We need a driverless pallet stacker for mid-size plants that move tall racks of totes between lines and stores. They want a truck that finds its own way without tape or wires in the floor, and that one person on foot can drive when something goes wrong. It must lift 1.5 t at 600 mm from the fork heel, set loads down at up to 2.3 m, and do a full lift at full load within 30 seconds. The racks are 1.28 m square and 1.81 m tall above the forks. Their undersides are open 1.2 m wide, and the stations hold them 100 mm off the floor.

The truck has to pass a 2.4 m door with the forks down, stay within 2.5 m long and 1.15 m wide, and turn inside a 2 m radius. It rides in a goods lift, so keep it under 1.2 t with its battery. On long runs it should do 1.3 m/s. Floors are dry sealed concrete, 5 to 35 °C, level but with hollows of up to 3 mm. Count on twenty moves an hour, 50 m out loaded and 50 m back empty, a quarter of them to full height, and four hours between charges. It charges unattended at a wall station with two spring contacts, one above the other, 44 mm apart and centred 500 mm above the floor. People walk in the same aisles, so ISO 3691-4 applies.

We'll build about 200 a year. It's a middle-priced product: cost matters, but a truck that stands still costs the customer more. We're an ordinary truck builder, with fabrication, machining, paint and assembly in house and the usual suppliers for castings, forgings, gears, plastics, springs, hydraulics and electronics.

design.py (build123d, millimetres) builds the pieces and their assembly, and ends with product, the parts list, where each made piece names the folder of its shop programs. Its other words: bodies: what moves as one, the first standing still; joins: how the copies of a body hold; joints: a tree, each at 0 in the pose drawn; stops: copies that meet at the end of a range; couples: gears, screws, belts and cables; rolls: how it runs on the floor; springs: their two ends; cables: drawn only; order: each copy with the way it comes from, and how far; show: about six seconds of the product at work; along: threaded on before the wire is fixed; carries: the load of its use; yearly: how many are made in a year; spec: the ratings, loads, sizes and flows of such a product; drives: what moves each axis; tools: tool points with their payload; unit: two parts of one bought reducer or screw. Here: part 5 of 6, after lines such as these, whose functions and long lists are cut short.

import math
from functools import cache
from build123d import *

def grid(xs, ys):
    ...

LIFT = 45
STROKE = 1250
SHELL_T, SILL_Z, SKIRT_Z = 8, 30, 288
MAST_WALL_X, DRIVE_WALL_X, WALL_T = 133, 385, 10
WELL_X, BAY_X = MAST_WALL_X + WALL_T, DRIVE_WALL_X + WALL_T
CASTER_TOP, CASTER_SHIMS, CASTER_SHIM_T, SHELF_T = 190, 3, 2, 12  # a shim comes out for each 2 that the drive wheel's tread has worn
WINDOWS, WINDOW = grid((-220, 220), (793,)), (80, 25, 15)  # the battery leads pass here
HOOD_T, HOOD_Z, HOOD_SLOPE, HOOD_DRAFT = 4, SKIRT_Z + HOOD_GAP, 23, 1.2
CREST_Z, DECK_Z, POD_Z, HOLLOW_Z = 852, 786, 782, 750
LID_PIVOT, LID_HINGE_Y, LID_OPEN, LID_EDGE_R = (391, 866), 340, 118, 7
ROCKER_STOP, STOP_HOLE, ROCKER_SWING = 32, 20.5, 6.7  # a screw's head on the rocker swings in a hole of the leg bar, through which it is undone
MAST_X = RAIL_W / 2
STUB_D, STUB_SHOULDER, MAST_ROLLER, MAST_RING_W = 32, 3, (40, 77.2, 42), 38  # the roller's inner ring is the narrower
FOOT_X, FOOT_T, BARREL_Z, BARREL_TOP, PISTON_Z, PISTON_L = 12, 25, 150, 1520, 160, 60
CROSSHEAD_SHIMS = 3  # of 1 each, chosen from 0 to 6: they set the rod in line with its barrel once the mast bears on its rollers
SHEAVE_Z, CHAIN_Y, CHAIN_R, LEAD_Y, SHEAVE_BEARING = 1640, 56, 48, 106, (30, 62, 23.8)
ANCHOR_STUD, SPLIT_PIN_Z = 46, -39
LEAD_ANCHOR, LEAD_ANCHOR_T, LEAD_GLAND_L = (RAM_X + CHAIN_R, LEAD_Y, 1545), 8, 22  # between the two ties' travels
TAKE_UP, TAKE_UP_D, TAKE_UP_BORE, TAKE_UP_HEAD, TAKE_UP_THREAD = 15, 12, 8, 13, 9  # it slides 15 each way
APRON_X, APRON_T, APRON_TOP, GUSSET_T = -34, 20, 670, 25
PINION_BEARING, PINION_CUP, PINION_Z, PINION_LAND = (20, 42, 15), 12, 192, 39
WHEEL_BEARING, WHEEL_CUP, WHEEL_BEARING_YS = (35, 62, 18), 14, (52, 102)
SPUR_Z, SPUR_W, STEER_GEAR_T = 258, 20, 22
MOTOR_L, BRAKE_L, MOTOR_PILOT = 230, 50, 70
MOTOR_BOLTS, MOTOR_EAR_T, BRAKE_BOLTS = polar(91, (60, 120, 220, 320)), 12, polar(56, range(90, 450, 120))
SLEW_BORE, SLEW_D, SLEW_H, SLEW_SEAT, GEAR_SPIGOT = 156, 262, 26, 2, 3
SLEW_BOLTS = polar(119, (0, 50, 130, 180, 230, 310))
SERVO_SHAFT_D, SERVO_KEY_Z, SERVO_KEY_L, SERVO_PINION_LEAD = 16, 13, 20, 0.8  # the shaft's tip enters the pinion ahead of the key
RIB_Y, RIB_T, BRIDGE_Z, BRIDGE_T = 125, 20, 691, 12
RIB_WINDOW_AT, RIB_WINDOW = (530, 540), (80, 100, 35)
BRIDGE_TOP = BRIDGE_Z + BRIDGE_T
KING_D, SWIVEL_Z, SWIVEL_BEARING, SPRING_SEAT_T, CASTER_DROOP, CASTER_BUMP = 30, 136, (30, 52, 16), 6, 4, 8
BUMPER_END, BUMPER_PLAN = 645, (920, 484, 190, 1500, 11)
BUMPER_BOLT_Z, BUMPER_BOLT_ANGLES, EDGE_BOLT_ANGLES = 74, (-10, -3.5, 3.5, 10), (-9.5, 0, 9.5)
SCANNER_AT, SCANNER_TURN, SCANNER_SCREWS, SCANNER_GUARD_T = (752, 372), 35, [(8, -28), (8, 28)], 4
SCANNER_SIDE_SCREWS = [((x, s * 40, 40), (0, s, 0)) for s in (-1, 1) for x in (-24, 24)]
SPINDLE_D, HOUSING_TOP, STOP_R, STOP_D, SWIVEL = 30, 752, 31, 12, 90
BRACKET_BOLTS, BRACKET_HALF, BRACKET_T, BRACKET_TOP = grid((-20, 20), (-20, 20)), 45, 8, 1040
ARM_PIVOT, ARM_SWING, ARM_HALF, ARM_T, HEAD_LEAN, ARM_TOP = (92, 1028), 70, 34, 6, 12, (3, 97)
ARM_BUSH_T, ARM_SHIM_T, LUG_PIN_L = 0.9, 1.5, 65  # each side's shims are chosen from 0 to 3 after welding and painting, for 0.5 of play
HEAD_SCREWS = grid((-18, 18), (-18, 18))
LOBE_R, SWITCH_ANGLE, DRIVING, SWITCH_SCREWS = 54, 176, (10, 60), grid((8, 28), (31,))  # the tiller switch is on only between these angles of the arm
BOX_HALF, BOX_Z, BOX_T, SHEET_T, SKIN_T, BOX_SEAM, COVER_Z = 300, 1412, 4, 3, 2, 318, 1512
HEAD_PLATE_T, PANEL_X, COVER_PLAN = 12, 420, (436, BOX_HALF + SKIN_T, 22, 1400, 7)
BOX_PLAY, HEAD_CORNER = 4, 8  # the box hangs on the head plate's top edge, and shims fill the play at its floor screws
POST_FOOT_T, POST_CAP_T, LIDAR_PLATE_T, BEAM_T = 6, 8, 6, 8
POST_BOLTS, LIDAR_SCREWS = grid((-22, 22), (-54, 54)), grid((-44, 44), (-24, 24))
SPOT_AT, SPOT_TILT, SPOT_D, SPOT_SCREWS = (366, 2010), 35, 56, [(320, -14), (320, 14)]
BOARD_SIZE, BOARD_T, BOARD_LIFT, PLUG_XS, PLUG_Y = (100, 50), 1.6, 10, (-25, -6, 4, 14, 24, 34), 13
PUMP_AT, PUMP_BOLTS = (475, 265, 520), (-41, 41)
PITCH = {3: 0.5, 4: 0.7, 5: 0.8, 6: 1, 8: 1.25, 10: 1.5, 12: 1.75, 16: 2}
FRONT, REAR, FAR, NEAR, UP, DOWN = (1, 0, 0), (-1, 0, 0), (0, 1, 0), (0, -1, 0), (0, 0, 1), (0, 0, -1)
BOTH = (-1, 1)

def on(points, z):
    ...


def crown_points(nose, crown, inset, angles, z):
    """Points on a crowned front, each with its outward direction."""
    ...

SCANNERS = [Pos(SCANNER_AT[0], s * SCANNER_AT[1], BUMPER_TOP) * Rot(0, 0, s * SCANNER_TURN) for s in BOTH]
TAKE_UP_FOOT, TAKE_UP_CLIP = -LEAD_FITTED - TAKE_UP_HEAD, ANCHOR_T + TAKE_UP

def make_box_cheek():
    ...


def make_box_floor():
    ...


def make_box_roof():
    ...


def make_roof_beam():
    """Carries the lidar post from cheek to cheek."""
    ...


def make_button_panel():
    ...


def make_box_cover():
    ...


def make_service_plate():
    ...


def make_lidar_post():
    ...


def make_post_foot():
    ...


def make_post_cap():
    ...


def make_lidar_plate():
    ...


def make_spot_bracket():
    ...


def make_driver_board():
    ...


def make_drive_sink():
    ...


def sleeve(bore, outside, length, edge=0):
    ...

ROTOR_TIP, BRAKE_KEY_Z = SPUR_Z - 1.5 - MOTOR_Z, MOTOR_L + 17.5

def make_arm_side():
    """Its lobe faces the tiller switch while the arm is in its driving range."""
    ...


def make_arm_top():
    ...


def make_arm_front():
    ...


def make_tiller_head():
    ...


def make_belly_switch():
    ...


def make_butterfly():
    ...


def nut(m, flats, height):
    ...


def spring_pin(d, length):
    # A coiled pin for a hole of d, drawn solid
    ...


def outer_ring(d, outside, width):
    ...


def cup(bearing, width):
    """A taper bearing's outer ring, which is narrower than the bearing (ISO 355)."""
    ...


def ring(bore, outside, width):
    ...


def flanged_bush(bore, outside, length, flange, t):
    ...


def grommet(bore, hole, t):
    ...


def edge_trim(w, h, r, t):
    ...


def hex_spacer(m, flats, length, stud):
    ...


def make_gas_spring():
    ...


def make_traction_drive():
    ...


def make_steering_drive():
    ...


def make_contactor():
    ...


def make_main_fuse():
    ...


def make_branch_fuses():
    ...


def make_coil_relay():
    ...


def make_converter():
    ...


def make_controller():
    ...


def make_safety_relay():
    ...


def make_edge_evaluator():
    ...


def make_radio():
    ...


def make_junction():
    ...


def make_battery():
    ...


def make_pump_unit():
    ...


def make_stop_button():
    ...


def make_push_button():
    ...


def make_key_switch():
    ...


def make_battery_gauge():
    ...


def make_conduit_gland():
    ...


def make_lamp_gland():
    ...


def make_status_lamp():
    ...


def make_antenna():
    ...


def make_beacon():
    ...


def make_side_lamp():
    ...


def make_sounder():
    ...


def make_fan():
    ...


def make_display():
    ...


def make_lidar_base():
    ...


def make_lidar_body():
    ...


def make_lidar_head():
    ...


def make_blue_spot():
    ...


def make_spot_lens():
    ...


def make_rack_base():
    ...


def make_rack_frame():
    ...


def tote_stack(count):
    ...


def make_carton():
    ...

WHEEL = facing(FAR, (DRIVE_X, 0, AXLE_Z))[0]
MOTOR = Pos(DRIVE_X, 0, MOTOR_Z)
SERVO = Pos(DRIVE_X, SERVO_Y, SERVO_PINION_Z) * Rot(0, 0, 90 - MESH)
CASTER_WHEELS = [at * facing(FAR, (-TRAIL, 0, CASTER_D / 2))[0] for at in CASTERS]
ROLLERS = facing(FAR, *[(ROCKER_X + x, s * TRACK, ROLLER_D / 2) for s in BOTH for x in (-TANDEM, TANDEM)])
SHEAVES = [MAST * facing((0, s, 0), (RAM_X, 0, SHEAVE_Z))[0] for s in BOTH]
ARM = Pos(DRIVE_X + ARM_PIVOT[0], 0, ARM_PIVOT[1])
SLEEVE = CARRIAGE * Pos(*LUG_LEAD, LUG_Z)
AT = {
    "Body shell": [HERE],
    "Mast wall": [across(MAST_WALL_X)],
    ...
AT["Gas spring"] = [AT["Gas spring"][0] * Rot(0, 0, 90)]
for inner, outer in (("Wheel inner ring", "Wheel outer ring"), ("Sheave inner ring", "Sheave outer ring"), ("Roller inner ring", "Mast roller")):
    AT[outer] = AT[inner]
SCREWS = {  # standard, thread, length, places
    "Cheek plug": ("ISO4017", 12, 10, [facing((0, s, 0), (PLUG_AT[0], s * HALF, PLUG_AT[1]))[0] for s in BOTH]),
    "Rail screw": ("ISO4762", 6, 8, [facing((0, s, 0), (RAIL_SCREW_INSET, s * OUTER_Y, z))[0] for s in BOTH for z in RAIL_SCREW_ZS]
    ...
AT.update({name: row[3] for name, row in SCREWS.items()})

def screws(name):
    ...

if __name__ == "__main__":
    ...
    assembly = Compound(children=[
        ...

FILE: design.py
        AT["Arm stop"][0] * spring_pin(10, 90),  # Arm stop-1
        AT["Spring foot pin"][0] * spring_pin(8, 90),  # Spring foot pin-1
        AT["Spring lug pin"][0] * spring_pin(8, LUG_PIN_L),  # Spring lug pin-1
        *[at * sleeve(8.3, 12, 32.5) for at in AT["Foot sleeve"]],  # Foot sleeve
        *[at * sleeve(8.3, 12, 23.5) for at in AT["Lug sleeve"]],  # Lug sleeve
        AT["Gas spring"][0] * make_gas_spring(),  # Gas spring-1
        *[at * make_arm_side() for at in AT["Arm side"]],  # Arm side
        *[at * flanged_bush(16, 18, ARM_T, 24, ARM_BUSH_T) for at in AT["Arm bush"]],  # Arm bush
        *[at * sleeve(16.1, 26, ARM_SHIM_T) for at in AT["Arm shim"]],  # Arm shim
        AT["Arm top"][0] * make_arm_top(),  # Arm top-1
        AT["Arm front"][0] * make_arm_front(),  # Arm front-1
        AT["Tiller head"][0] * make_tiller_head(),  # Tiller head-1
        AT["Belly switch"][0] * make_belly_switch(),  # Belly switch-1
        *[at * make_butterfly() for at in AT["Butterfly"]],  # Butterfly
        AT["Box floor"][0] * make_box_floor(),  # Box floor-1
        *[at * sleeve(5.3, 10, BOX_PLAY) for at in AT["Box shim"]],  # Box shim
        *[at * make_box_cheek() for at in AT["Box cheek"]],  # Box cheek
        AT["Box roof"][0] * make_box_roof(),  # Box roof-1
        AT["Roof beam"][0] * make_roof_beam(),  # Roof beam-1
        AT["Button panel"][0] * make_button_panel(),  # Button panel-1
        AT["Box cover"][0] * make_box_cover(),  # Box cover-1
        AT["Service plate"][0] * make_service_plate(),  # Service plate-1
        AT["Post foot"][0] * make_post_foot(),  # Post foot-1
        AT["Lidar post"][0] * make_lidar_post(),  # Lidar post-1
        AT["Post cap"][0] * make_post_cap(),  # Post cap-1
        AT["Lidar plate"][0] * make_lidar_plate(),  # Lidar plate-1
        AT["Lidar base"][0] * make_lidar_base(),  # Lidar base-1
        AT["Lidar body"][0] * make_lidar_body(),  # Lidar body-1
        AT["Lidar head"][0] * make_lidar_head(),  # Lidar head-1
        AT["Spot bracket"][0] * make_spot_bracket(),  # Spot bracket-1
        AT["Blue spot"][0] * make_blue_spot(),  # Blue spot-1
        AT["Spot lens"][0] * make_spot_lens(),  # Spot lens-1
        AT["Beacon"][0] * make_beacon(),  # Beacon-1
        AT["Antenna"][0] * make_antenna(),  # Antenna-1
        *[at * make_side_lamp() for at in AT["Side lamp"]],  # Side lamp
        AT["Sounder"][0] * make_sounder(),  # Sounder-1
        AT["Fan"][0] * make_fan(),  # Fan-1
        AT["Display"][0] * make_display(),  # Display-1
        *[at * nut(3, 5.5, 2.4) for at in AT["Display nut"]],  # Display nut
        *[at * make_push_button() for at in AT["Push button"]],  # Push button
        AT["Status lamp"][0] * make_status_lamp(),  # Status lamp-1
        AT["Status nut"][0] * nut(8, 11, 2),  # Status nut-1
        *[at * make_stop_button() for at in AT["Stop button"]],  # Stop button
        AT["Key switch"][0] * make_key_switch(),  # Key switch-1
        AT["Battery gauge"][0] * make_battery_gauge(),  # Battery gauge-1
        AT["Conduit gland"][0] * make_conduit_gland(),  # Conduit gland-1
        *[at * make_lamp_gland() for at in AT["Lamp gland"]],  # Lamp gland
        *[at * nut(16, 22, 5) for at in AT["Gland nut"]],  # Gland nut
        AT["Lamp grommet"][0] * grommet(4.5, 8, BOX_T),  # Lamp grommet-1
        *[at * grommet(16, 24, WALL_T) for at in AT["Conduit grommet"]],  # Conduit grommet
        AT["Cap grommet"][0] * grommet(16, 24, SHELL_T),  # Cap grommet-1
        AT["Hose grommet"][0] * grommet(32, 40, WALL_T),  # Hose grommet-1
        AT["Encoder grommet"][0] * grommet(6, 14, WALL_T),  # Encoder grommet-1
        *[at * grommet(11, 14, SHELL_T + 0.25) for at in AT["Skirt grommet"]],  # Skirt grommet
        AT["Apron grommet"][0] * grommet(8, 20, APRON_T),  # Apron grommet-1
        *[at * edge_trim(*WINDOW, WALL_T) for at in AT["Window trim"]],  # Window trim

        AT["Rib trim"][0] * edge_trim(*RIB_WINDOW, RIB_T),  # Rib trim-1
        AT["Roof grommet"][0] * grommet(18, 24, BOX_T + POST_FOOT_T),  # Roof grommet-1
        AT["Lead grommet"][0] * grommet(6, 16, HEAD_PLATE_T),  # Lead grommet-1
        *[at * nut(22, 27, 6) for at in AT["Panel nut"]],  # Panel nut
        AT["Controller"][0] * make_controller(),  # Controller-1
        AT["Safety relay"][0] * make_safety_relay(),  # Safety relay-1
        AT["Edge evaluator"][0] * make_edge_evaluator(),  # Edge evaluator-1
        AT["Radio"][0] * make_radio(),  # Radio-1
        *[at * make_junction() for at in AT["Junction"]],  # Junction
        AT["Driver board"][0] * make_driver_board(),  # Driver board-1
        *[at * hex_spacer(3, 5.5, BOARD_LIFT, 6) for at in AT["Board spacer"]],  # Board spacer
        AT["Drive sink"][0] * make_drive_sink(),  # Drive sink-1
        AT["Traction drive"][0] * make_traction_drive(),  # Traction drive-1
        AT["Steering drive"][0] * make_steering_drive(),  # Steering drive-1
        *[at * make_contactor() for at in AT["Contactor"]],  # Contactor
        AT["Main fuse"][0] * make_main_fuse(),  # Main fuse-1
        AT["Branch fuses"][0] * make_branch_fuses(),  # Branch fuses-1
        *[at * make_coil_relay() for at in AT["Coil relay"]],  # Coil relay
        AT["Converter"][0] * make_converter(),  # Converter-1
        AT["Battery"][0] * make_battery(),  # Battery-1
        AT["Pump unit"][0] * make_pump_unit(),  # Pump unit-1
        AT["Rack base"][0] * make_rack_base(),  # Rack base-1
        AT["Rack frame"][0] * make_rack_frame(),  # Rack frame-1
        *[at * tote_stack(4) for at in AT["Low tote stack"]],  # Low tote stack
        *[at * tote_stack(9) for at in AT["Tall tote stack"]],  # Tall tote stack
        *[at * make_carton() for at in AT["Shelf box"]],  # Shelf box
        *[at * outer_ring(20, 47, 14) for at in AT["Wheel outer ring"]],  # Wheel outer ring
        *[at * ring(KING_D + 2, SWIVEL_BEARING[1], SWIVEL_BEARING[2] / 2) for at in AT["Swivel outer ring"]],  # Swivel outer ring
        *[at * cup(WHEEL_BEARING, WHEEL_CUP) for at in AT["Shaft cup"]],  # Shaft cup
        *[at * cup(PINION_BEARING, PINION_CUP) for at in AT["Pinion cup"]],  # Pinion cup
        *[at * outer_ring(*SHEAVE_BEARING) for at in AT["Sheave outer ring"]],  # Sheave outer ring
        *[at * outer_ring(*MAST_ROLLER) for at in AT["Mast roller"]],  # Mast roller
        *screws("Cheek plug"),  # Cheek plug
        *screws("Rail screw"),  # Rail screw
        *screws("Plate bolt"),  # Plate bolt
        *screws("Rocker stop"),  # Rocker stop
        *screws("Rocker set screw"),  # Rocker set screw
        *screws("Caster axle screw"),  # Caster axle screw
        *screws("Caster bolt"),  # Caster bolt
        *screws("Bumper bolt"),  # Bumper bolt
        *screws("Edge screw"),  # Edge screw
        *screws("Scanner screw"),  # Scanner screw
        *screws("Scanner side screw"),  # Scanner side screw
        *screws("Contact screw"),  # Contact screw
        *screws("Lug screw"),  # Lug screw
        *screws("Door screw"),  # Door screw
        *screws("Slide screw"),  # Slide screw
        *screws("Block screw"),  # Block screw
        *screws("Shaft bolt"),  # Shaft bolt
        *screws("Cover screw"),  # Cover screw
        *screws("Oil plug"),  # Oil plug
        *screws("Keeper screw"),  # Keeper screw
        *screws("Pinion screw"),  # Pinion screw
        *screws("Motor screw"),  # Motor screw
        *screws("Brake screw"),  # Brake screw
        *screws("Encoder screw"),  # Encoder screw
        *screws("Case bolt"),  # Case bolt
        *screws("Wheel bolt"),  # Wheel bolt
        *screws("Slewing bolt"),  # Slewing bolt
        *screws("Servo screw"),  # Servo screw
        *screws("Pump bolt"),  # Pump bolt
        *screws("Sink screw"),  # Sink screw
        *screws("Drive screw"),  # Drive screw
        *screws("Battery bolt"),  # Battery bolt
        *screws("Gland screw"),  # Gland screw
        *screws("Crosshead bolt"),  # Crosshead bolt
        *screws("Crosshead set screw"),  # Crosshead set screw
        *screws("Chain keeper screw"),  # Chain keeper screw
        *screws("Head plate bolt"),  # Head plate bolt
        *screws("Clamp screw"),  # Clamp screw
        *screws("Wire encoder screw"),  # Wire encoder screw
        *screws("Photocell screw"),  # Photocell screw
        *screws("Splitter screw"),  # Splitter screw
        *screws("Guard screw"),  # Guard screw
        *screws("Lamp screw"),  # Lamp screw
        *screws("Housing screw"),  # Housing screw
        *screws("Sensor set screw"),  # Sensor set screw
        *screws("Sensor screw"),  # Sensor screw
        *screws("Hood screw"),  # Hood screw
        *screws("Bracket bolt"),  # Bracket bolt
        *screws("Cap screw"),  # Cap screw
        *screws("Head screw"),  # Head screw
        *screws("Hinge screw"),  # Hinge screw
        *screws("Lid screw"),  # Lid screw
        *screws("Unit screw"),  # Unit screw
        *screws("Junction screw"),  # Junction screw
        *screws("Board screw"),  # Board screw
        *screws("Grille screw"),  # Grille screw
        *screws("Display screw"),  # Display screw
        *screws("Service screw"),  # Service screw
        *screws("Box screw"),  # Box screw
        *screws("Floor screw"),  # Floor screw
        *screws("Box cover screw"),  # Box cover screw
        *screws("Post screw"),  # Post screw
        *screws("Lidar screw"),  # Lidar screw
        *screws("Spot bracket screw"),  # Spot bracket screw
        *screws("Spot screw"),  # Spot screw
    ])

# ---------------------------------------------------------------- product


def copies(*names):
    return [f"{name}-{k + 1}" for name in names for k in range(len(AT[name]))]


def some(name, *numbers):
    return [f"{name}-{k}" for k in numbers]


def made(material, finish, *names):
    return {name: {"folder": name.lower().replace(" ", "_"), "material": material, "finish": finish} for name in names}


def bought(what, finish=None, grams=None, material=None, threads=None, **more):
    return {k: v for k, v in dict(bought=what, finish=finish, grams=grams, material=material, threads=threads, **more).items() if v}


def thread(m, points, way, depth, male=False, pitch=None):
    return [{"male": male, "d": m, "pitch": pitch or PITCH[m], "from": list(Vector(p)), "to": list(Vector(p) + Vector(way) * depth)} for p in points]


def bearing(what, inner, outer):
    return {name: bought(what, "steel", material="bearing steel 100Cr6") for name in (inner, outer)}


S235, S355, DC01, C45, CASE_STEEL = "mild steel S235", "structural steel S355", "steel DC01", "steel C45", "case-hardening steel 16MnCr5"
CHARCOAL, ORANGE, BLACK, ZINC, BARE = "#34363e paint", "#f0701e plastic", "#18181b plastic", "zinc steel", "steel"
M22 = thread(22, [(0, 0, 0)], DOWN, 18, True, 1.5)
CLIP = dict(finish="blackened steel", material="spring steel", flexible=True)
BEVEL_SET = "lapped spiral bevel gear set 6:47, module 3, for the traction gearbox"
MOTOR_NAME, BRAKE_NAME = "AC traction motor 24 V 1.5 kW 2625 rpm", "spring-applied brake 24 V 30 W 16 N m"
SERVO_NAME = "steering servo 24 V 400 W with 50:1 planetary reducer and safe multi-turn absolute encoder, PL d"
SLEW_NAME, HEAD_NAME = "sealed four-point slewing bearing 156 x 262", "tiller head with throttles, belly switch and lift keys, CAN"
LIDAR_NAME, EDGE_NAME = "navigation lidar 360 degrees 24 V 10 W", "contact safety edge on its carrier rail, 8.2 kOhm"
HINGE_NAME, ANGLE_NAME = "cranked lid hinge 40", "hollow-shaft angle sensor 24 V"
WHEEL_NAMES = {"Drive": "drive wheel 230 x 75, five holes, 1200 kg", "Roller": "load roller 80 x 70 for two 6204 bearings, 600 kg", "Caster": "caster wheel 115 x 50 for two 6204 bearings, 450 kg"}
BRIGHT = ("Caster axle screw", "Lid screw", "Scanner side screw", "Rail screw", "Lidar screw", "Spot bracket screw", "Spot screw")

PIECES = {
    **made(S235, CHARCOAL, "Body shell", "Mast wall", "Drive wall", "Battery floor", "Mast cheek near", "Mast cheek far", "Cheek cap", "Conduit cap", "Leg nose", "Tie block", "Head block",
           "Battery door", "Guard spacer", "Guard ledge", "Drive rib", "Caster shelf", "Hood tab", "Box floor", "Box cheek", "Box roof", "Roof beam", "Bumper plate", "Bumper rim", "Bumper flange", "Top plate", "Lower tie", "Upper tie", "Anchor gusset", "Barrel clamp", "Tiller bridge",
           "Lead anchor", "Cable tube", "Tiller post", "Post plug", "Bracket base", "Bracket cheek", "Arm side", "Arm top", "Arm front", "Post foot", "Lidar post", "Post cap", "Lidar plate"),
    **made(S355, CHARCOAL, "Leg bar", "Leg top", "Foot plate", "Outer rail near", "Outer rail far", "Drive plate", "Inner rail", "Head plate", "Anchor plate", "Apron", "Fork", "Fork stiffener",
           "Fork tip", "Fork nose", "Fork gusset", "Roller plate", "Chain lug", "Roller stub", "Cylinder base", "Barrel", "Cylinder collar", "Tiller spindle", "Scanner guard"),
    **made(DC01, CHARCOAL, "Bracket cap", "Button panel", "Spot bracket", "Chain keeper"),
    **made(DC01, ZINC, "Caster shim", "Crosshead shim"),
    **made(S355, BARE, "Cup keeper"),
    **made(DC01, "#f0701e paint", "Box cover"),
    **made(S235, "#f0701e paint", "Hood filler"),
    **made(S235, ZINC, "Caster cheek", "Caster crown", "Rocker plate", "Service plate", "Nut plate"),
    **made(S355, ZINC, "King pin", "Caster housing", "Caster flange", "Spring seat"),
    **made("spring steel", "blackened steel", "Caster spring", "Lead spring"),
    **made(C45, ZINC, "Rocker pin", "Roller axle", "Caster axle", "Tiller pin", "Sheave axle", "Chain sheave", "Crosshead", "Tiller housing", "Take up"),
    **made(C45, "blackened steel", "Steering gear"),
    **made(C45, BARE, "Piston", "Cup spacer", "Cone spacer", "Shaft washer"),
    **made(C45, "chrome", "Piston rod"),
    **made("alloy steel 42CrMo4", BARE, "Wheel shaft"),
    **made(CASE_STEEL, BARE, "Motor pinion", "Spur wheel", "Steering pinion"),
    **made("cast iron", "#55585e paint", "Gear case", "Case cover", "Cylinder gland"),
    **{f"{kind} {part}": bought(f"{what}, polyurethane of 93 Shore A cast onto its steel hub", finish, material=material)
       for kind, what in WHEEL_NAMES.items() for part, finish, material in (("hub", "blackened steel", C45), ("tread", "#26262a plastic", "TPU"))},
    **made("acetal (POM)", BLACK, "Thrust pad", "Lead sheave", "Contact block", "Battery slide"),
    **made("ABS", ORANGE, "Hood", "Battery lid"),
    **made("PC", "clear", "Mast guard"),
    **made("copper", "copper", "Contact bar", "Contact post"),
    **made("aluminium 5052-H32", "aluminium", "Drive sink"),
    **made("FR4", "green", "Driver board"),
    **made(S355, CHARCOAL, "Inner rail far"),
    **{name: bought(f"{standard} M{m}x{length}", ZINC if standard == "ISO4017" or name in BRIGHT else "blackened steel") for name, (standard, m, length, _) in SCREWS.items()},
    **bearing("BEARING 6204", "Wheel inner ring", "Wheel outer ring"),
    **bearing("thrust ball bearing 51206, 30 x 52 x 16", "Swivel inner ring", "Swivel outer ring"),
    **bearing("taper roller bearing 32007, 35 x 62 x 18", "Shaft cone", "Shaft cup"),
    **bearing("taper roller bearing 32004, 20 x 42 x 15", "Pinion cone", "Pinion cup"),
    **bearing("double-row ball bearing 3206, 30 x 62 x 23.8", "Sheave inner ring", "Sheave outer ring"),
    **bearing("double-row mast roller 40 x 77.7 x 42, inner ring 38, in the grade 0.5 undersize", "Roller inner ring", "Mast roller"),
    "Slewing inner ring": bought(SLEW_NAME, BARE, 3000, "bearing steel 100Cr6", thread(8, on(MOTOR_BOLTS, SLEW_H), DOWN, SLEW_H)),
    "Slewing outer ring": bought(SLEW_NAME, BARE, 3600, "bearing steel 100Cr6", thread(8, on(SLEW_BOLTS, SLEW_H), DOWN, SLEW_H)),
    "Bevel pinion": bought(BEVEL_SET, BARE, 310, CASE_STEEL, thread(16, [(0, 0, SPUR_Z + SPUR_W + 10)], DOWN, 11, True, 1.5)),
    "Crown wheel": bought(BEVEL_SET, BARE, 2050, CASE_STEEL),
    "Motor stator": bought(MOTOR_NAME, "#2b2d31 paint", 10500, "aluminium A356", thread(6, on(BRAKE_BOLTS, MOTOR_L), DOWN, 14)),
    "Motor rotor": bought(MOTOR_NAME, BARE, 5500, C45, thread(5, [(0, 0, ROTOR_TIP)], UP, 13)),
    "Brake": bought(BRAKE_NAME, ZINC, 3200, S235, thread(4, on(grid((-34, 34), (0,)), BRAKE_L), DOWN, 10)),
    "Brake disc": bought(BRAKE_NAME, BARE, 250, C45),
    "Motor encoder": bought("sine/cosine safety encoder 24 V, PL d", BLACK, 150, "PBT-GF30"),
    "Steering servo": bought(SERVO_NAME, "#2b2d31 paint", 3300, "aluminium 6061-T6"),
    "Servo shaft": bought(SERVO_NAME, BARE, 200, C45, thread(5, [(0, 0, 0.5)], UP, 13)),
    "Pump unit": bought("hydraulic power unit 24 V 3 kW, 6 l/min, 200 bar, with tank, start relay, check, relief and lowering valves", "#8c9096 paint", 24000, "aluminium 6061-T6",
                        thread(10, [(BAY_X - PUMP_AT[0], y, 0) for y in PUMP_BOLTS], FRONT, 20)),
    "Burst valve": bought("hose-burst valve in an adjustable elbow, ISO 6149 M16 x 1.5", ZINC, 180, C45, thread(16, [(0, 0, 4)], UP, 9, True, 1.5)),
    "Port O-ring": bought("ORING 13.3x2.2", "black rubber", material="rubber NBR"),
    "Battery": bought("LiFePO4 battery 24 V 200 Ah in a steel case, with protection circuit, thermistors, plugs and a charging port that is dead until the charger answers", "#5a1a1a paint", 90000, DC01),
    "Traction drive": bought("AC motor controller 24 V 250 A with key input, precharge circuit, three low-side coil outputs and isolated CAN", BLACK, 1800, "aluminium A380"),
    "Steering drive": bought("servo controller 24 V 40 A with key input, precharge circuit and isolated CAN", BLACK, 500, "aluminium A380"),
    "Contactor": bought("main contactor 24 V 250 A with mirror contact", BLACK, 700, "PBT-GF30"),
    "Main fuse": bought("fuse 250 A in its holder", BLACK, 150, "PBT-GF30"),
    "Branch fuses": bought("three-way fuse holder with fuses of 23 A, 40 A and 10 A", BLACK, 130, "PBT-GF30"),
    "Coil relay": bought("force-guided relay 24 V, contacts 8 A, one making and one breaking, on its base", "#e6c019 plastic", 80, "PC"),
    "Converter": bought("isolated DC converter 24 V to 24 V 240 W, with remote switch input and fused output", "aluminium", 550, "aluminium 6063-T6"),
    "Controller": bought("navigation controller 225 x 128 x 84, 24 V 48 W", "#2f6db5 paint", 1600, "aluminium 6063-T6"),
    "Safety relay": bought("modular safety controller 24 V, PL e, with 28 safe inputs, 8 safe outputs and a motion monitor for two encoders", "#e6c019 plastic", 550, "PC"),
    "Edge evaluator": bought("safety evaluator for an 8.2 kOhm contact edge, 24 V, PL d, two channels out", "#e6c019 plastic", 150, "PC"),
    "Tiller switch": bought("inductive safety switch 24 V, PL d, two channels, range 3", "#e6c019 plastic", 20, "PBT-GF30", thread(4, on(SWITCH_SCREWS, BRACKET_TOP), DOWN, 10)),
    "Antenna": bought("dome antenna 2.4 and 5 GHz, M22", BLACK, 60, "ASA", M22),
    "Cable lug": bought("tubular cable lug 25 mm2, M8", "tin", material="copper"),
    "Junction": bought("harness junction with keyed plugs, 24 V 10 A", "#7a7e86 plastic", 220, "PA6"),
    "Radio": bought("Wi-Fi client 24 V 5 W", "aluminium", 300, "aluminium 6063-T6"),
    "Display": bought("touch display 5 inch 24 V 4 W", BLACK, 350, "PC"),
    "Sounder": bought("voice sounder 24 V 5 W", BLACK, 250, "ABS"),
    "Fan": bought("filter fan 24 V 2 W", BLACK, 150, "ABS"),
    "Push button": bought("push button 22 mm, 24 V", "stainless steel", 40, "stainless steel 304", M22),
    "Stop button": bought("emergency stop button 22 mm, two channels", "#c8201e plastic", 60, "PA6", M22),
    "Key switch": bought("key selector switch 22 mm: off, manual, automatic", BLACK, 60, "PA6", M22),
    "Battery gauge": bought("battery gauge 24 V", BLACK, 60, "PC", M22),
    "Conduit gland": bought("conduit gland M22", BLACK, 20, "PA6", thread(22, [(0, 0, 0)], DOWN, 12, True, 1.5)),
    "Lamp gland": bought("cable gland M16 x 1.5", "#b9bcbd plastic", 10, "PA6", thread(16, [(0, 0, 0)], DOWN, 10, True, 1.5)),
    "Lead gland": bought("cable gland M12 x 1.5 for a lead of 6", BLACK, 5, "PA6", thread(12, [(0, 0, 0)], DOWN, 8, True, 1.5)),
    "Status lamp": bought("red LED indicator 24 V 0.5 W in a metal bezel, M8 x 0.75", "nickel", 5, "brass C360", thread(8, [(0, 0, 0)], DOWN, 12, True, 0.75)),
    "Status nut": bought("panel nut M8 x 0.75", "nickel", 1, "brass C360", thread(8, [(0, 0, 0)], UP, 2, pitch=0.75)),
    "Gland nut": bought("gland lock nut M16 x 1.5", "#b9bcbd plastic", 2, "PA6", thread(16, [(0, 0, 0)], UP, 5, pitch=1.5)),
    "Panel nut": bought("panel nut M22 x 1.5", BLACK, 4, "PA6", thread(22, [(0, 0, 0)], UP, 6, pitch=1.5)),
    "Beacon": bought("LED beacon 24 V 3 W", "#ffa838 plastic", 120, "PC", M22),
    "Side lamp": bought("amber LED turn lamp 24 V 2 W", "#e07a14 plastic", 90, "PC"),
    "Blue spot": bought("blue LED spot lamp 24 V 6 W", "#23244a paint", 220, "aluminium A380", [t for s in BOTH for t in thread(6, [(0, s * (SPOT_D / 2 + 2), 0)], (0, -s, 0), 10)]),
    "Spot lens": bought("blue LED spot lamp 24 V 6 W", "#5f86ff plastic", 15, "PC"),
    "Lidar base": bought(LIDAR_NAME, "#2e9c84 plastic", 400, "aluminium A380", thread(5, LIDAR_SCREWS, UP, 10)),
    "Lidar body": bought(LIDAR_NAME, "#26282c plastic", 250, "ABS"),
    "Lidar head": bought(LIDAR_NAME, "#c81e3c plastic", 150, "acrylic"),
    "Scanner": bought("safety laser scanner 24 V 6 W, PL d, range 3 m, with two OSSD outputs and four fields switched by two input pairs", BLACK, 500, "PC",
                      thread(5, SCANNER_SCREWS, UP, 12) + [t for at, way in SCANNER_SIDE_SCREWS for t in thread(4, [at], -Vector(way), 8)]),
    "Edge carrier": bought(EDGE_NAME, "aluminium", 900, "aluminium 6063-T6", [t for at, way in crown_points(BUMPER_PLAN[0], BUMPER_PLAN[3], 0, EDGE_BOLT_ANGLES, BUMPER_BOLT_Z) for t in thread(5, [at], way, 9)]
                           + [t for s in BOTH for t in thread(5, [(BUMPER_END + 20, s * BUMPER_PLAN[1], BUMPER_BOLT_Z)], (0, s, 0), 9)]),
    "Edge rubber": bought(EDGE_NAME, "black rubber", 600, "rubber EPDM"),
    "Edge stud": bought(EDGE_NAME, ZINC, 10, S235),
    "Wire encoder": bought("draw-wire encoder 3 m, 24 V, CAN, with its M12 plug", "aluminium", 700, "aluminium 6061-T6"),
    "Limit sensor": bought("inductive sensor M12 x 1, 24 V, range 8", "nickel", 30, "brass C360", thread(12, [(0, 0, 20)], DOWN, 39, True, 1)),
    "Height switch": bought("inductive safety switch M12 x 1, 24 V, PL d, two channels, range 4", "nickel", 30, "brass C360", thread(12, [(0, 0, 20)], DOWN, 39, True, 1)),
    "Splitter": bought("sensor splitter 24 V with three M8 ports", BLACK, 40, "PBT-GF30"),
    "Sensor nut": bought("sensor lock nut M12 x 1", "nickel", 3, "brass C360", thread(12, [(0, 0, 0)], UP, 4, pitch=1)),
    "Photocell": bought("photocell 24 V", BLACK, 30, "PBT-GF30"),
    "Load sensor": bought("photocell 24 V with its lens in front", BLACK, 30, "PBT-GF30"),
    "Angle sensor": bought(ANGLE_NAME, BLACK, 120, "PBT-GF30"),
    "Angle sensor hub": bought(ANGLE_NAME, "aluminium", 40, "aluminium 6061-T6", threads=thread(3, [(21, 0, 3)], REAR, 6)),
    "Tiller head": bought(HEAD_NAME, "#202024 plastic", 1500, "PA6-GF30", thread(6, HEAD_SCREWS, UP, 16)),
    "Belly switch": bought(HEAD_NAME, "#b8283c plastic", 90, "PA6"),
    "Butterfly": bought(HEAD_NAME, "#f0581e plastic", 30, "PA6"),
    "Gas spring": bought("gas spring 6/15, 300 N, stroke 40, 147 between eyes", "#1c1c1e paint", 90, C45),
    "Hinge post": bought(HINGE_NAME, ZINC, 80, S235),
    "Hinge leaf": bought(HINGE_NAME, ZINC, 50, S235),
    "Chain anchor": bought("leaf chain anchor M16 for BL444", ZINC, 190, "alloy steel 42CrMo4", thread(16, [(0, 0, -ANCHOR_STUD)], UP, ANCHOR_STUD + 35, True)),
    "Split pin": bought("split pin ISO 1234 4 x 25", ZINC, material=S235, set=True),
    "Display nut": bought("ISO4032 M3"),
    "Anchor nut": bought("ISO4032 M16"),
    "Anchor lock nut": bought("ISO4035 M16"),
    "Pinion nut": bought("ISO4035 M16x1.5"),
    **{name: bought(f"heavy coiled spring pin ISO 8748 {size}", "blackened steel", material="spring steel")
       for name, size in (("Swivel stop", "12 x 24"), ("Arm stop", "10 x 90"), ("Spring foot pin", "8 x 90"), ("Spring lug pin", f"8 x {LUG_PIN_L}"))},
    "Foot sleeve": bought("spacer sleeve 8.3 x 12 x 32.5", BLACK, material="PA6"),
    "Lug sleeve": bought("spacer sleeve 8.3 x 12 x 23.5", BLACK, material="PA6"),
    "Friction washer": bought("wave spring washer 30.5 x 40 x 0.5, four waves, 2.5 high free, 200 N at 2 high", **CLIP),
    "Case dowel": bought("ISO2338 8x24"),
    "Plate dowel": bought("ISO2338 8x24"),
    "Crown key": bought("parallel key DIN 6885 A 10 x 8 x 28", BARE, material=C45),
    "Spur key": bought("parallel key DIN 6885 A 6 x 6 x 18", BARE, material=C45),
    "Brake key": bought("parallel key DIN 6885 A 6 x 6 x 18", BARE, material=C45),
    "Motor key": bought("parallel key DIN 6885 A 5 x 5 x 18", BARE, material=C45),
    "Servo key": bought(f"parallel key DIN 6885 A 5 x 5 x {SERVO_KEY_L}", BARE, material=C45),
    "King pin clip": bought("circlip DIN 471 30 x 1.5", **CLIP),
    "Axle clip": bought("circlip DIN 471 30 x 1.5", **CLIP),
    "Take up clip": bought("circlip DIN 471 12 x 1", **CLIP),
    "Tiller pin clip": bought("circlip DIN 471 16 x 1", **CLIP),
    "Wide washer": bought("large washer ISO 7093, 6.4 x 18 x 1.6", "blackened steel", material=S235),
    "Contact washer": bought("conical spring washer DIN 6796, 8.4 x 18 x 2", ZINC, material="spring steel"),
    **{f"{name} grommet": bought(f"cable grommet for a hole of {d}", "black rubber", material="rubber EPDM")
       for name, d in (("Lamp", "8 x 4"), ("Roof", "24 x 10"), ("Conduit", "24 x 10"), ("Cap", "24 x 8"), ("Hose", "40 x 10"), ("Encoder", "14 x 10"), ("Skirt", "14 x 8"), ("Apron", "20 x 20"), ("Lead", "16 x 12"))},
    "Window trim": bought("edge protector for plate of 10, 400 long", "black rubber", material="rubber EPDM"),
    "Rib trim": bought("edge protector for plate of 20, 660 long", "black rubber", material="rubber EPDM"),
    "End washer": bought("large washer DIN 522, 5.3 x 20 x 1.5", ZINC, material=S235),
    "Plug washer": bought("sealing washer DIN 7603 A 10 x 14 x 1.5", "copper", material="copper"),
    "Breather": bought("gearbox breather M10 with oil baffle and filter", "brass", 12, "brass C360", thread(10, [(0, 0, 0)], DOWN, 12, True)),
    "Nilos ring": bought("Nilos sealing ring for the taper roller bearing 32004", ZINC, 3, DC01),
    "Arm shim": bought("shim washers 16 x 26, in steps of 0.25, a pack of 1.5", "stainless steel", material="stainless steel 304"),
    "Box shim": bought("shim washers 5.3 x 10, in steps of 0.5, a pack of 4", ZINC, material=S235),
    "Cup shim": bought("shim washer DIN 988 50 x 62 x 0.5", BARE, material=C45),
    "Pinion shim": bought("bearing shims 39 x 42, in steps of 0.1, a pack of 0.5", BARE, material=C45),
    "Preload shim": bought("shim washer DIN 988 20 x 28 x 0.5", BARE, material=C45),
    "Pad shim": bought("shim washers 13.5 x 44, in steps of 0.5, a pack of 2", BARE, material=C45),
    "Wheel shim": bought("shim washer DIN 988 20 x 28 x 1.5", BARE, material=C45),
    "Sheave shim": bought("spacer washer 30 x 40 x 4", BARE, material=C45),
    "Spindle washer": bought("spacer washer 30 x 42 x 4", BARE, material=C45),
    "Spindle bush": bought("flanged bronze bush 30 x 36 x 23", "bronze", material="sintered bronze"),
    "Caster bush": bought("flanged bronze bush 30 x 36 x 23", "bronze", material="sintered bronze"),
    "Arm bush": bought("flanged plain bush 16 x 18 x 7", "bronze", material="phosphor bronze"),
    "Shaft seal": bought("radial shaft seal 42 x 55 x 7, NBR", "black rubber", material="rubber NBR"),
    "Cover O-ring": bought("ORING 149.5x2.5", "black rubber", material="rubber NBR"),
    "Rod wiper": bought("rod wiper 40 x 50 x 7, NBR", "black rubber", material="rubber NBR"),
    "Piston seal": bought("U-cup piston seal 42 x 50 x 6, polyurethane", "#2a62b8 plastic", material="TPU"),
    "Guide ring": bought("split guide ring 47 x 50 x 15", "#8a5a2b plastic", material="PTFE", flexible=True),
    "Hood pillar": bought("hexagon spacer M6 x 75, male and female", ZINC, material="free-cutting steel 11SMnPb30",
                          threads=thread(6, [(0, 0, 0)], DOWN, 24, True) + thread(6, [(0, 0, POD_Z - HOOD_T - BRIDGE_TOP)], DOWN, 18)),
    "Board spacer": bought("hexagon spacer M3 x 10, male and female", "brass", material="brass C360", threads=thread(3, [(0, 0, 0)], DOWN, 6, True) + thread(3, [(0, 0, BOARD_LIFT)], DOWN, 8)),
    "Rack base": bought("skid 1280 x 1280", "#c9c6bb paint", 22000, "aluminium 6061-T6", prop=True),
    "Rack frame": bought("tube rack 1280 x 1280", "#19191b paint", 30000, S235, prop=True),
    "Low tote stack": bought("four totes 600 x 400, filled", BLACK, 20000, "PP", prop=True),
    "Tall tote stack": bought("nine totes 600 x 400, filled", BLACK, 45000, "PP", prop=True),
    "Shelf box": bought("parts box 312 x 350", "#232326 plastic", 2000, "PP", prop=True),
}
PIECES["Take up"]["threads"] = thread(12, [(0, 0, TAKE_UP_FOOT)], UP, TAKE_UP_THREAD, pitch=1.5)
PIECES["Lead anchor"]["threads"] = thread(12, [(0, 0, 0)], UP, LEAD_ANCHOR_T, pitch=1.5)
PIECES["Piston"]["threads"] = thread(16, [(0, 0, PISTON_L + 4)], UP, 20, True)
PIECES["Piston rod"]["threads"] = thread(16, [(0, 0, PISTON_Z + PISTON_L)], UP, 30)

LOAD = copies("Rack base", "Rack frame", "Low tote stack", "Tall tote stack", "Shelf box")
SIDES = (("near", 1), ("far", 2))
ROLLER_PARTS = ("Roller stub", "Roller inner ring", "Pad shim", "Thrust pad")


def two(k):
    return 2 * k - 1, 2 * k


def four(k):
    return range(4 * k - 3, 4 * k + 1)


BODIES = {
    "chassis": ["Mast wall-1"],
    "drive unit": copies("Gear case", "Case dowel", "Case cover", "Cover O-ring", "Shaft seal", "Shaft cup", "Pinion cup", "Cup spacer", "Steering gear", "Slewing inner ring", "Motor stator", "Brake",
                         "Motor encoder", "Cover screw", "Oil plug", "Breather", "Plug washer", "Cup shim", "Pinion shim", "Cup keeper", "Keeper screw", "Motor screw", "Brake screw", "Encoder screw", "Case bolt"),
    "drive wheel": copies("Wheel shaft", "Shaft cone", "Crown wheel", "Crown key", "Shaft washer", "Shaft bolt", "Drive hub", "Drive tread", "Wheel bolt"),
    "bevel shaft": copies("Bevel pinion", "Nilos ring", "Pinion cone", "Cone spacer", "Preload shim", "Spur wheel", "Spur key", "Pinion nut"),
    "motor rotor": copies("Motor rotor", "Motor pinion", "Motor key", "Brake disc", "Brake key") + ["End washer-1", "Pinion screw-1"],
    "steering pinion": copies("Servo shaft", "Servo key", "Steering pinion") + ["End washer-2", "Pinion screw-2"],
    "inner mast": copies("Inner rail", "Inner rail far", "Top plate", "Lower tie", "Upper tie", "Piston", "Piston seal", "Guide ring", "Piston rod", "Crosshead", "Crosshead shim", "Sheave axle", "Sheave shim", "Sheave inner ring",
                         "Crosshead bolt", "Crosshead set screw", "Chain keeper", "Chain keeper screw") + some("Axle clip", 1, 2, 3) + [c for name in ROLLER_PARTS for c in some(name, *four(1))],
    "carriage": copies("Apron", "Fork", "Fork tip", "Fork nose", "Fork stiffener", "Fork gusset", "Roller plate", "Chain lug", "Cable tube", "Apron grommet", "Photocell", "Load sensor", "Photocell screw",
                       "Splitter", "Splitter screw") + LOAD
    + [c for name in ("Chain anchor", "Anchor nut", "Anchor lock nut", "Split pin") for c in some(name, 3, 4)] + [c for name in ROLLER_PARTS for c in some(name, *four(2))],
    "lead sheave": copies("Lead sheave"),
    "take-up": copies("Take up", "Take up clip", "Lead spring") + ["Lead gland-2"],
    "tiller post": copies("Tiller spindle", "Tiller post", "Post plug", "Angle sensor hub", "Sensor set screw", "Bracket base", "Bracket cheek", "Bracket cap", "Bracket bolt", "Cap screw", "Tiller pin", "Tiller pin clip",
                          "Tiller switch", "Arm shim", "Arm stop", "Spring foot pin", "Foot sleeve", "Gas spring", "Friction washer", "Spindle washer") + ["Swivel stop-3", "Axle clip-4"],
    "tiller arm": copies("Arm side", "Arm bush", "Arm top", "Arm front", "Spring lug pin", "Lug sleeve", "Tiller head", "Belly switch", "Butterfly", "Head screw"),
    "lid": copies("Battery lid", "Nut plate", "Hinge leaf", "Lid screw"),
    **{f"mast roller {k}": some("Mast roller", k) for k in range(1, 9)},
    **{f"load roller {k}": some("Roller hub", k) + some("Roller tread", k) + some("Wheel outer ring", *two(k)) for k in range(1, 5)},
}
for name, k in SIDES:
    BODIES[f"{name} sheave"] = some("Chain sheave", k) + some("Sheave outer ring", k)
    BODIES[f"{name} rocker"] = some("Rocker plate", *two(k)) + some("Rocker stop", k) + some("Roller axle", *two(k)) + some("Wheel inner ring", *four(k)) + some("Wheel shim", *four(k))
    BODIES[f"{name} suspension"] = some("Spring seat", k) + some("Swivel outer ring", k) + some("Caster spring", k)
    BODIES[f"{name} caster"] = (some("Caster cheek", *two(k)) + some("Caster crown", k) + some("King pin", k) + some("King pin clip", k) + some("Swivel inner ring", k) + some("Caster axle", *two(k))
                                + some("Caster axle screw", *four(k)) + some("Wheel inner ring", *two(k + 4)) + some("Wheel shim", *two(k + 4)))
    BODIES[f"{name} caster wheel"] = some("Caster hub", k) + some("Caster tread", k) + some("Wheel outer ring", *two(k + 4))


def hinge(name, base, at, axis, moves=None, **more):
    return {"name": name, "type": "hinge", "on": base, "moves": moves or name, "at": list(at.position), "axis": axis, **more}


JOINTS = [
    hinge("steering", "chassis", MOTOR, UP, "drive unit", range=[-90, 90]),
    hinge("traction", "drive unit", WHEEL, FAR, "drive wheel"),
    hinge("bevel shaft", "drive unit", AT["Pinion cone"][0], UP),
    hinge("motor rotor", "drive unit", MOTOR, UP),
    hinge("steering pinion", "chassis", SERVO, UP),
    {"name": "lift", "type": "slide", "on": "chassis", "moves": "inner mast", "at": [MAST_X, 0, 400], "axis": UP, "range": [-LIFT, STROKE - LIFT]},
    {"name": "forks", "type": "slide", "on": "inner mast", "moves": "carriage", "at": [MAST_X, 0, 400], "axis": UP, "range": [-LIFT, STROKE - LIFT]},
    hinge("lead sheave", "inner mast", SHEAVES[1] * Pos(0, 0, LEAD_Y), FAR),
    {"name": "take-up", "type": "slide", "on": "carriage", "moves": "take-up", "at": list(SLEEVE.position), "axis": UP, "range": [-TAKE_UP, TAKE_UP], "holds_by": "load"},  # it hangs on the lead
    hinge("tiller swivel", "chassis", AT["Spindle bush"][1], UP, "tiller post", range=[-SWIVEL, SWIVEL], holds_by=["Friction washer-1", "Spindle bush-1"]),
    hinge("tiller", "tiller post", ARM, FAR, "tiller arm", range=[0, ARM_SWING]),
    hinge("lid", "chassis", Pos(LID_PIVOT[0], 0, LID_PIVOT[1]), FAR, range=[0, LID_OPEN]),  # open, it leans on the tiller
    *[hinge(f"mast roller {k + 1}", "inner mast" if k < 4 else "carriage", at, FAR) for k, at in enumerate(AT["Mast roller"])],
    *[hinge(f"{name} sheave", "inner mast", AT["Chain sheave"][k - 1], FAR) for name, k in SIDES],
    *[hinge(f"{name} rocker", "chassis", AT["Rocker pin"][k - 1], FAR, range=[-ROCKER_SWING, ROCKER_SWING]) for name, k in SIDES],
    *[hinge(f"load roller {n}", f"{name} rocker", ROLLERS[n - 1], FAR) for name, k in SIDES for n in two(k)],
    *[{"name": f"{name} suspension", "type": "slide", "on": "chassis", "moves": f"{name} suspension", "at": list(AT["Spring seat"][k - 1].position), "axis": UP, "range": [-CASTER_DROOP, CASTER_BUMP]}
      for name, k in SIDES],
    *[hinge(f"{name} caster", f"{name} suspension", AT["Swivel outer ring"][k - 1], UP) for name, k in SIDES],
    *[hinge(f"{name} caster wheel", f"{name} caster", CASTER_WHEELS[k - 1], FAR) for name, k in SIDES],
]


def join(how, these, those):
    """Joins the copies in turn, those of the shorter list to several of the longer."""
    these, those = (copies(x) if isinstance(x, str) else x for x in (these, those))
    n = max(len(these), len(those))
    return [[these[k * len(these) // n], those[k * len(those) // n], how] for k in range(n)]


OUTER_RAILS = copies("Outer rail near", "Outer rail far")
INNER_RAILS = copies("Inner rail", "Inner rail far")
CHEEKS = copies("Mast cheek near", "Mast cheek far")
# Welds are MIG fillets, but for the barrel's foot, a groove welded through and tested at 300 bar, and the cable tubes, which are TIG-tacked every 150.
# Set screws, the piston, the pinion nut, the rocker stops and all screws of wheels, casters, drive plate and drive unit go in with threadlocker; screws are 8.8 or better.
# Each chain anchor is clamped between two nuts and has a split pin.
# Bearings on their shafts (k5), bushes (s7) and dowels (m6) are drawn at nominal size, without the interference of their fit
# The steering gear closes the gear case on flange sealant. The spur room and the pinion's bearings are packed with grease, above the Nilos ring.
# The bevel room holds oil up to its level plug, 15 under the axle; the crown wheel throws it onto the pinion, and the air above it passes the breather.
JOINS = [
    *[j for a, b in (
        ("Leg bar", "Mast wall"), ("Leg top", "Leg bar"), ("Leg nose", "Leg bar"), (OUTER_RAILS, "Leg top"), ("Hood tab", "Body shell"), ("Foot plate", some("Leg bar", 2, 3)), ("Foot plate", "Mast wall"), (OUTER_RAILS, some("Leg bar", 1, 4)),
        ("Tie block", OUTER_RAILS), ("Tie block", "Mast wall"), ("Head block", OUTER_RAILS), ("Battery floor", "Mast wall"), ("Battery floor", "Drive wall"), ("Leg bar", "Drive wall"),
        ("Guard spacer", OUTER_RAILS), ("Drive rib", "Drive wall"), ("Caster shelf", "Drive wall"), ("Caster shelf", "Body shell"), ("Body shell", "Mast wall"),
        ("Body shell", "Drive wall"), (CHEEKS, "Body shell"), (CHEEKS, OUTER_RAILS), (CHEEKS, copies("Cheek cap", "Conduit cap")), ("Bumper rim", "Bumper plate"), ("Bumper flange", "Bumper plate"),
        ("Caster cheek", "Caster crown"), ("King pin", "Caster crown"), ("Caster flange", "Caster housing"), ("Guard ledge", copies("Mast wall", "Head plate")),
        ("Fork tip", "Fork"), ("Fork nose", "Fork"), ("Fork nose", "Fork tip"), ("Cylinder base", "Barrel"), ("Cylinder collar", "Barrel"), ("Anchor plate", "Head plate"), ("Anchor gusset", "Head plate"),
        ("Anchor gusset", "Anchor plate"), ("Lead anchor", "Head plate"), ("Top plate", INNER_RAILS), ("Lower tie", INNER_RAILS), ("Upper tie", INNER_RAILS), ("Roller stub", INNER_RAILS + copies("Roller plate")),
        ("Fork", "Apron"), ("Fork stiffener", "Fork"), ("Fork stiffener", "Apron"), ("Cable tube", some("Fork stiffener", 2, 3)), ("Fork gusset", "Fork"), ("Fork gusset", "Apron"),
        ("Roller plate", "Apron"), ("Chain lug", "Apron"), ("Chain lug", "Roller plate"),
        ("Tiller spindle", "Tiller post"), ("Post plug", "Tiller post"), ("Bracket cheek", "Bracket base"), ("Arm top", "Arm side"), ("Arm front", "Arm side"),
        ("Box cheek", "Box floor"), ("Box cheek", "Box roof"), ("Box cheek", "Roof beam"), ("Roof beam", "Box roof"), ("Button panel", "Box floor"), ("Lidar post", "Post foot"), ("Lidar post", "Post cap")) for j in join("weld", a, b)],
    *[j for a, b in (
        ("Wheel outer ring", copies("Roller hub", "Caster hub")), ("Wheel inner ring", copies("Roller axle") + some("Caster axle", 1, 3)), ("Caster bush", "Caster housing"),
        *[(some("Roller axle", k), some("Rocker plate", *two((k + 1) // 2))) for k in range(1, 5)],
        ("Swivel inner ring", "King pin"), ("Shaft cup", copies("Gear case", "Case cover")), ("Shaft cone", "Wheel shaft"), ("Crown wheel", "Wheel shaft"), ("Pinion cup", "Gear case"), ("Pinion cone", "Bevel pinion"),
        ("Shaft seal", "Gear case"), ("Case dowel", "Gear case"), ("Motor pinion", "Motor rotor"), ("Brake disc", "Motor rotor"), ("Rod wiper", "Cylinder gland"),
        ("Sheave outer ring", "Chain sheave"), ("Sheave inner ring", "Sheave axle"), ("Roller inner ring", "Roller stub"), ("Thrust pad", "Roller stub"), ("Spindle bush", "Tiller housing"),
        (some("Swivel stop", 1, 2), "Tiller housing"), (["Swivel stop-3"], "Tiller spindle"), ("Arm bush", "Arm side"), ("Arm stop", "Bracket cheek"),
        ("Spring foot pin", "Bracket cheek"), ("Spring lug pin", "Arm side"), ("Plate dowel", "Drive rib")) for j in join("press", a, b)],
    *join("glue", "Nut plate", "Battery lid"),
    *join("clamp", "Barrel clamp", "Barrel"),
    *[j for a, b in (("Tiller pin clip", "Tiller pin"), ("King pin clip", "King pin"), (some("Axle clip", 1, 2, 3), "Sheave axle"),
                     (["Axle clip-4"], "Tiller spindle"), ("Take up clip", "Take up")) for j in join("snap", a, b)],
    # The rack is the load; it is set down on a station's rails, 50 or more above the floor
    *join("rests", "Rack base", copies("Fork", "Fork tip")), *join("rests", "Rack frame", "Rack base"), *join("rests", copies("Low tote stack", "Tall tote stack") + some("Shelf box", 1, 3), "Rack frame"), *join("rests", some("Shelf box", 2, 4), some("Shelf box", 1, 3)),
]


def put(what, way=None, travel=60, **more):
    """One step; what is a piece's name, a list of copies, or a group."""
    names = [what] if isinstance(what, str) and what[0] == "@" else copies(what) if isinstance(what, str) else what
    return [{"put": names, **({"from": list(way), "travel": travel} if way else {}), **more}]


def along(name, numbers=None, travel=None, sign=1):
    """Steps that bring copies in along their own z, those of one direction together."""
    ways = {}
    for k in numbers or range(1, len(AT[name]) + 1):
        way = tuple(round(sign * v, 5) + 0.0 for v in Plane(AT[name][k - 1]).z_dir)
        ways.setdefault(way, []).append(f"{name}-{k}")
    return [put(names, way, travel or SCREWS[name][2] + 4)[0] for way, names in ways.items()]


def group(name, way, travel, *steps, **more):
    return [{"group": name, "steps": chain(*steps)}, *put("@" + name, way, travel, **more)]

def chain(*steps):
    return [s for some_steps in steps for s in some_steps]


def sideways(name, travel, near=(1,), far=(2,)):
    return put(some(name, *near), NEAR, travel) + put(some(name, *far), FAR, travel)


def rings(inner, outer, k, way, travel=40):
    return put(some(inner, k) + some(outer, k), way, travel)


def wheel(kind, k, n, axle):
    """Wheel k of its kind, with its axle, its shims and its bearings, which are pair n."""
    a, b = two(n)
    return chain(put(some(f"{kind} hub", k) + some(f"{kind} tread", k)), put(some("Wheel inner ring", a) + some("Wheel outer ring", a), NEAR, 30), put([axle], FAR, 100),
                 rings("Wheel inner ring", "Wheel outer ring", b, FAR), sideways("Wheel shim", 20, [a], [b]))


def mast_rollers(k):
    return chain(along("Roller stub", four(k), 20), *[rings("Roller inner ring", "Mast roller", n, NEAR if (n - 1) % 4 < 2 else FAR) for n in four(k)],
                 along("Pad shim", four(k), 10), along("Thrust pad", four(k), 20))


def anchors(*numbers):
    return chain(*[group(f"anchor {k}", UP, 50, put(some("Chain anchor", k)), put(some("Anchor lock nut", k), DOWN, 55)) for k in numbers], put(some("Anchor nut", *numbers), DOWN, 30),
                 along("Split pin", numbers, 28))


def panel_units(name, nuts, numbers=None):
    return along(name, numbers, 55) + along("Panel nut", nuts, 48, -1)


ORDER = chain(
    put("Mast wall"), put("Leg bar", DOWN), put("Leg top", UP), put("Leg nose", UP), put("Foot plate", UP), put(OUTER_RAILS, UP, 40), sideways("Tie block", 60, (1, 2), (3, 4)),
    put("Head block", FRONT), sideways("Guard spacer", 60), put(["Guard ledge-1"], UP), put("Battery floor", FRONT), put("Drive wall", FRONT), put("Drive rib", FRONT, 320), put("Caster shelf", FRONT),
    put("Body shell", FRONT, 700), along("Hood tab", travel=20), put(CHEEKS[:1], NEAR, 120), put(CHEEKS[1:], FAR, 120), put(copies("Cheek cap", "Conduit cap"), UP), along("Cheek plug"), along("Rail screw"),
    put("Plate dowel", DOWN, 20), put("Drive plate", DOWN, 340), along("Plate bolt"),
    *[along(name, travel=15) for name in ("Conduit grommet", "Cap grommet", "Hose grommet", "Encoder grommet", "Skirt grommet", "Window trim")], along("Rib trim", travel=20),
    put("Battery slide", UP, 40), along("Slide screw"),
    *[group(f"{name} rocker", DOWN, 100, put(some("Rocker plate", 2 * k - 1)), *[group(f"roller {n}", FAR, 30, wheel("Roller", n, n, f"Roller axle-{n}")) for n in two(k)], put(some("Rocker plate", 2 * k), FAR, 30)) for name, k in SIDES],
    sideways("Rocker pin", 150), along("Rocker stop", travel=40), along("Rocker set screw", travel=25),
    *[group(f"{name} caster", DOWN, 330, put(some("Caster crown", k)), put(some("King pin", k), UP, 20), put(some("Caster cheek", *two(k)), DOWN, 20),
            group(f"{name} caster wheel", DOWN, 130, wheel("Caster", k, k + 4, f"Caster axle-{2 * k - 1}")), put(some("Caster axle", 2 * k), FRONT), along("Caster axle screw", four(k)),
            rings("Swivel inner ring", "Swivel outer ring", k, UP, 200), put(some("Spring seat", k), UP, 180), put(some("Caster spring", k), UP, 180),
            group(f"{name} swivel", UP, 190, put(some("Caster housing", k)), put(some("Caster flange", k), UP, 140), along("Caster bush", two(k), 120)),
            put(some("King pin clip", k), UP, 20), *[put(some("Caster shim", CASTER_SHIMS * (k - 1) + n + 1), UP, 140) for n in range(CASTER_SHIMS)]) for name, k in SIDES],
    along("Caster bolt"),
    group("bumper", FRONT, 200, put("Bumper plate"), put("Bumper rim", DOWN), put("Bumper flange", DOWN), put(copies("Edge carrier", "Edge rubber", "Edge stud"), DOWN, 70), along("Edge screw"),
          put("Scanner guard", UP), *[put(some("Scanner", k), Plane(SCANNERS[k - 1]).x_dir, 110) for _, k in SIDES], along("Scanner screw"), along("Scanner side screw")),
    along("Bumper bolt"),
    group("drives", UP, 640, put("Drive sink"), put(copies("Traction drive", "Steering drive", "Contactor", "Main fuse", "Branch fuses", "Coil relay", "Converter"), FRONT), along("Drive screw")), along("Sink screw", travel=80),
    put(["Junction-1"], FRONT), along("Junction screw"),
    group("drive unit", DOWN, 360, put("Gear case"), put("Case dowel", UP), put("Shaft seal", FAR, 80), put("Wheel shaft", NEAR, 100), put(["Cup shim-1"], FAR, 80), rings("Shaft cone", "Shaft cup", 1, FAR, 80),
          put("Crown key", path=[[8, 0, 0], [0, 70, 0]]), put("Crown wheel", FAR), put(["Shaft cone-2"], FAR, 40), put("Shaft washer", FAR), along("Shaft bolt"),
          # A taper bearing comes apart: the outer cup is pressed into the loose cover, onto its shim, and meets its cone as the cover goes on
          group("cover", FAR, 40, put("Case cover"), put(["Cup shim-2"], NEAR, 30), put(["Shaft cup-2"], NEAR, 30), put("Cover O-ring", NEAR, 15)),
          along("Cover screw"), along("Plug washer", travel=10), along("Oil plug"), along("Breather", travel=16),
          put(["Pinion shim-1"], UP, 100),
          group("pinion", UP, 140, put("Bevel pinion"), put("Nilos ring", UP, 110), rings("Pinion cone", "Pinion cup", 1, UP, 110), put("Cone spacer", UP, 90), put("Preload shim", UP), put("Cup spacer", UP, 90),
                rings("Pinion cone", "Pinion cup", 2, UP, 60), put("Spur key", FAR, 15)),
          put(["Pinion shim-2"], UP), put("Cup keeper", UP), along("Keeper screw"), put("Spur wheel", UP), put("Pinion nut", UP, 20),
          put("Steering gear", UP), put(copies("Slewing inner ring", "Slewing outer ring"), UP), along("Case bolt"), put(copies("Drive hub", "Drive tread"), NEAR), along("Wheel bolt")),
    along("Slewing bolt"),
    group("motor", UP, 450, put(copies("Motor stator", "Motor rotor")), put("Motor key", FAR, 15), put("Motor pinion", DOWN, 40), along("End washer", [1], 10), along("Pinion screw", [1]),
          put("Brake key", FAR, 15), put(copies("Brake", "Brake disc"), UP, 80), along("Brake screw"), put("Motor encoder", UP, 30), along("Encoder screw")),
    along("Motor screw"),
    group("servo", UP, 420, put(copies("Steering servo", "Servo shaft")), put("Servo key", Plane(SERVO).x_dir, 15), put("Steering pinion", DOWN, 40),
          along("End washer", [2], 10), along("Pinion screw", [2])),
    along("Servo screw"),
    put("Pump unit", UP, 620), along("Pump bolt"),
    group("tiller bearing", UP, 60, put("Tiller bridge"),
          group("tiller housing", UP, 30, put("Tiller housing"), along("Spindle bush", travel=30), put(some("Swivel stop", 1, 2), UP, 25)), along("Housing screw"),
          group("tiller post", UP, 110, put("Tiller post"), put("Tiller spindle", DOWN, 30), put("Post plug", UP, 30), put(["Swivel stop-3"], DOWN, 28)),
          put("Friction washer", DOWN, 45), put("Spindle washer", DOWN, 45), put(["Axle clip-4"], DOWN, 45),
          put(copies("Angle sensor", "Angle sensor hub"), DOWN, 40), along("Sensor screw"), along("Sensor set screw")),
    put("Hood pillar", UP, 40), put("Hood filler", UP), along("Wide washer", (17, 18), 10), along("Hood screw", (5, 6)),
    group("cylinder", UP, 60, put("Barrel"), put("Cylinder base", DOWN, 30), put("Cylinder collar", UP, 40),
          group("ram", UP, 1340, put("Piston"), put("Piston seal", DOWN, 30), put("Guide ring", UP, 70), put("Piston rod", UP, 40)),
          group("gland", UP, 200, put("Cylinder gland"), put("Rod wiper", UP, 20)), along("Gland screw")),
    group("valve", DOWN, 30, put("Burst valve"), put("Port O-ring", UP, 20)), put("Wire encoder", UP), along("Wire encoder screw"),
    group("mast", UP, 1880, put("Upper tie"), put(INNER_RAILS, REAR), put("Lower tie", FRONT), put("Top plate", UP), mast_rollers(1),
          *[put(some("Crosshead shim", k + 1), REAR, 10) for k in range(CROSSHEAD_SHIMS)],
          group("crosshead", REAR, 130, put("Crosshead"), put("Sheave axle", FAR, 180), along("Crosshead set screw", [1]), along("Sheave shim", (1, 2), 90),
                *[group(f"{name} sheave", way, 90, put(some("Chain sheave", k)), rings("Sheave inner ring", "Sheave outer ring", k, -Vector(way))) for (name, k), way in zip(SIDES, (NEAR, FAR))],
                along("Axle clip", (1, 2), 60), along("Sheave shim", [4], 60), put("Lead sheave", FAR), along("Sheave shim", [3], 15), along("Axle clip", [3], 15),
                put("Chain keeper", UP, 80), along("Chain keeper screw")),
          along("Crosshead bolt"),
          group("carriage", DOWN, 720, put("Apron"), *[group(f"{name} fork", REAR, 40, put(some("Fork", k)), put(some("Cable tube", k), DOWN), put(some("Fork stiffener", *two(k)), DOWN),
                                                              put(some("Fork nose", k), DOWN, 70), put(some("Fork tip", k), UP)) for name, k in SIDES],
                put("Fork gusset", DOWN, 500), put("Roller plate", FRONT), put("Chain lug", FRONT, 130), mast_rollers(2), anchors(3, 4),
                group("take-up", DOWN, 60, put("Take up"), along("Lead gland", [2], 12), put("Lead spring", UP, 100)), put("Take up clip", UP, 15), put("Splitter", FRONT, 30), along("Splitter screw"),
                along("Apron grommet", travel=25), along("Photocell", travel=50), along("Load sensor", travel=30), along("Photocell screw"))),
    along("Crosshead set screw", [2]),
    group("head plate", FRONT, 140, put("Head plate"), put(["Guard ledge-2"], REAR), put("Anchor plate", REAR), put("Anchor gusset", REAR, 80), put("Lead anchor", REAR), anchors(1, 2), along("Lead gland", [1], 12),
          put(copies("Limit sensor", "Height switch"), FRONT, 30), along("Sensor nut", travel=32), along("Lead grommet", travel=20),
          put(copies("Controller", "Safety relay", "Edge evaluator", "Radio", "Board spacer") + ["Junction-2"], FRONT), along("Unit screw"), put("Driver board", FRONT), along("Board screw")),
    along("Head plate bolt"), put("Barrel clamp", REAR), along("Clamp screw"),
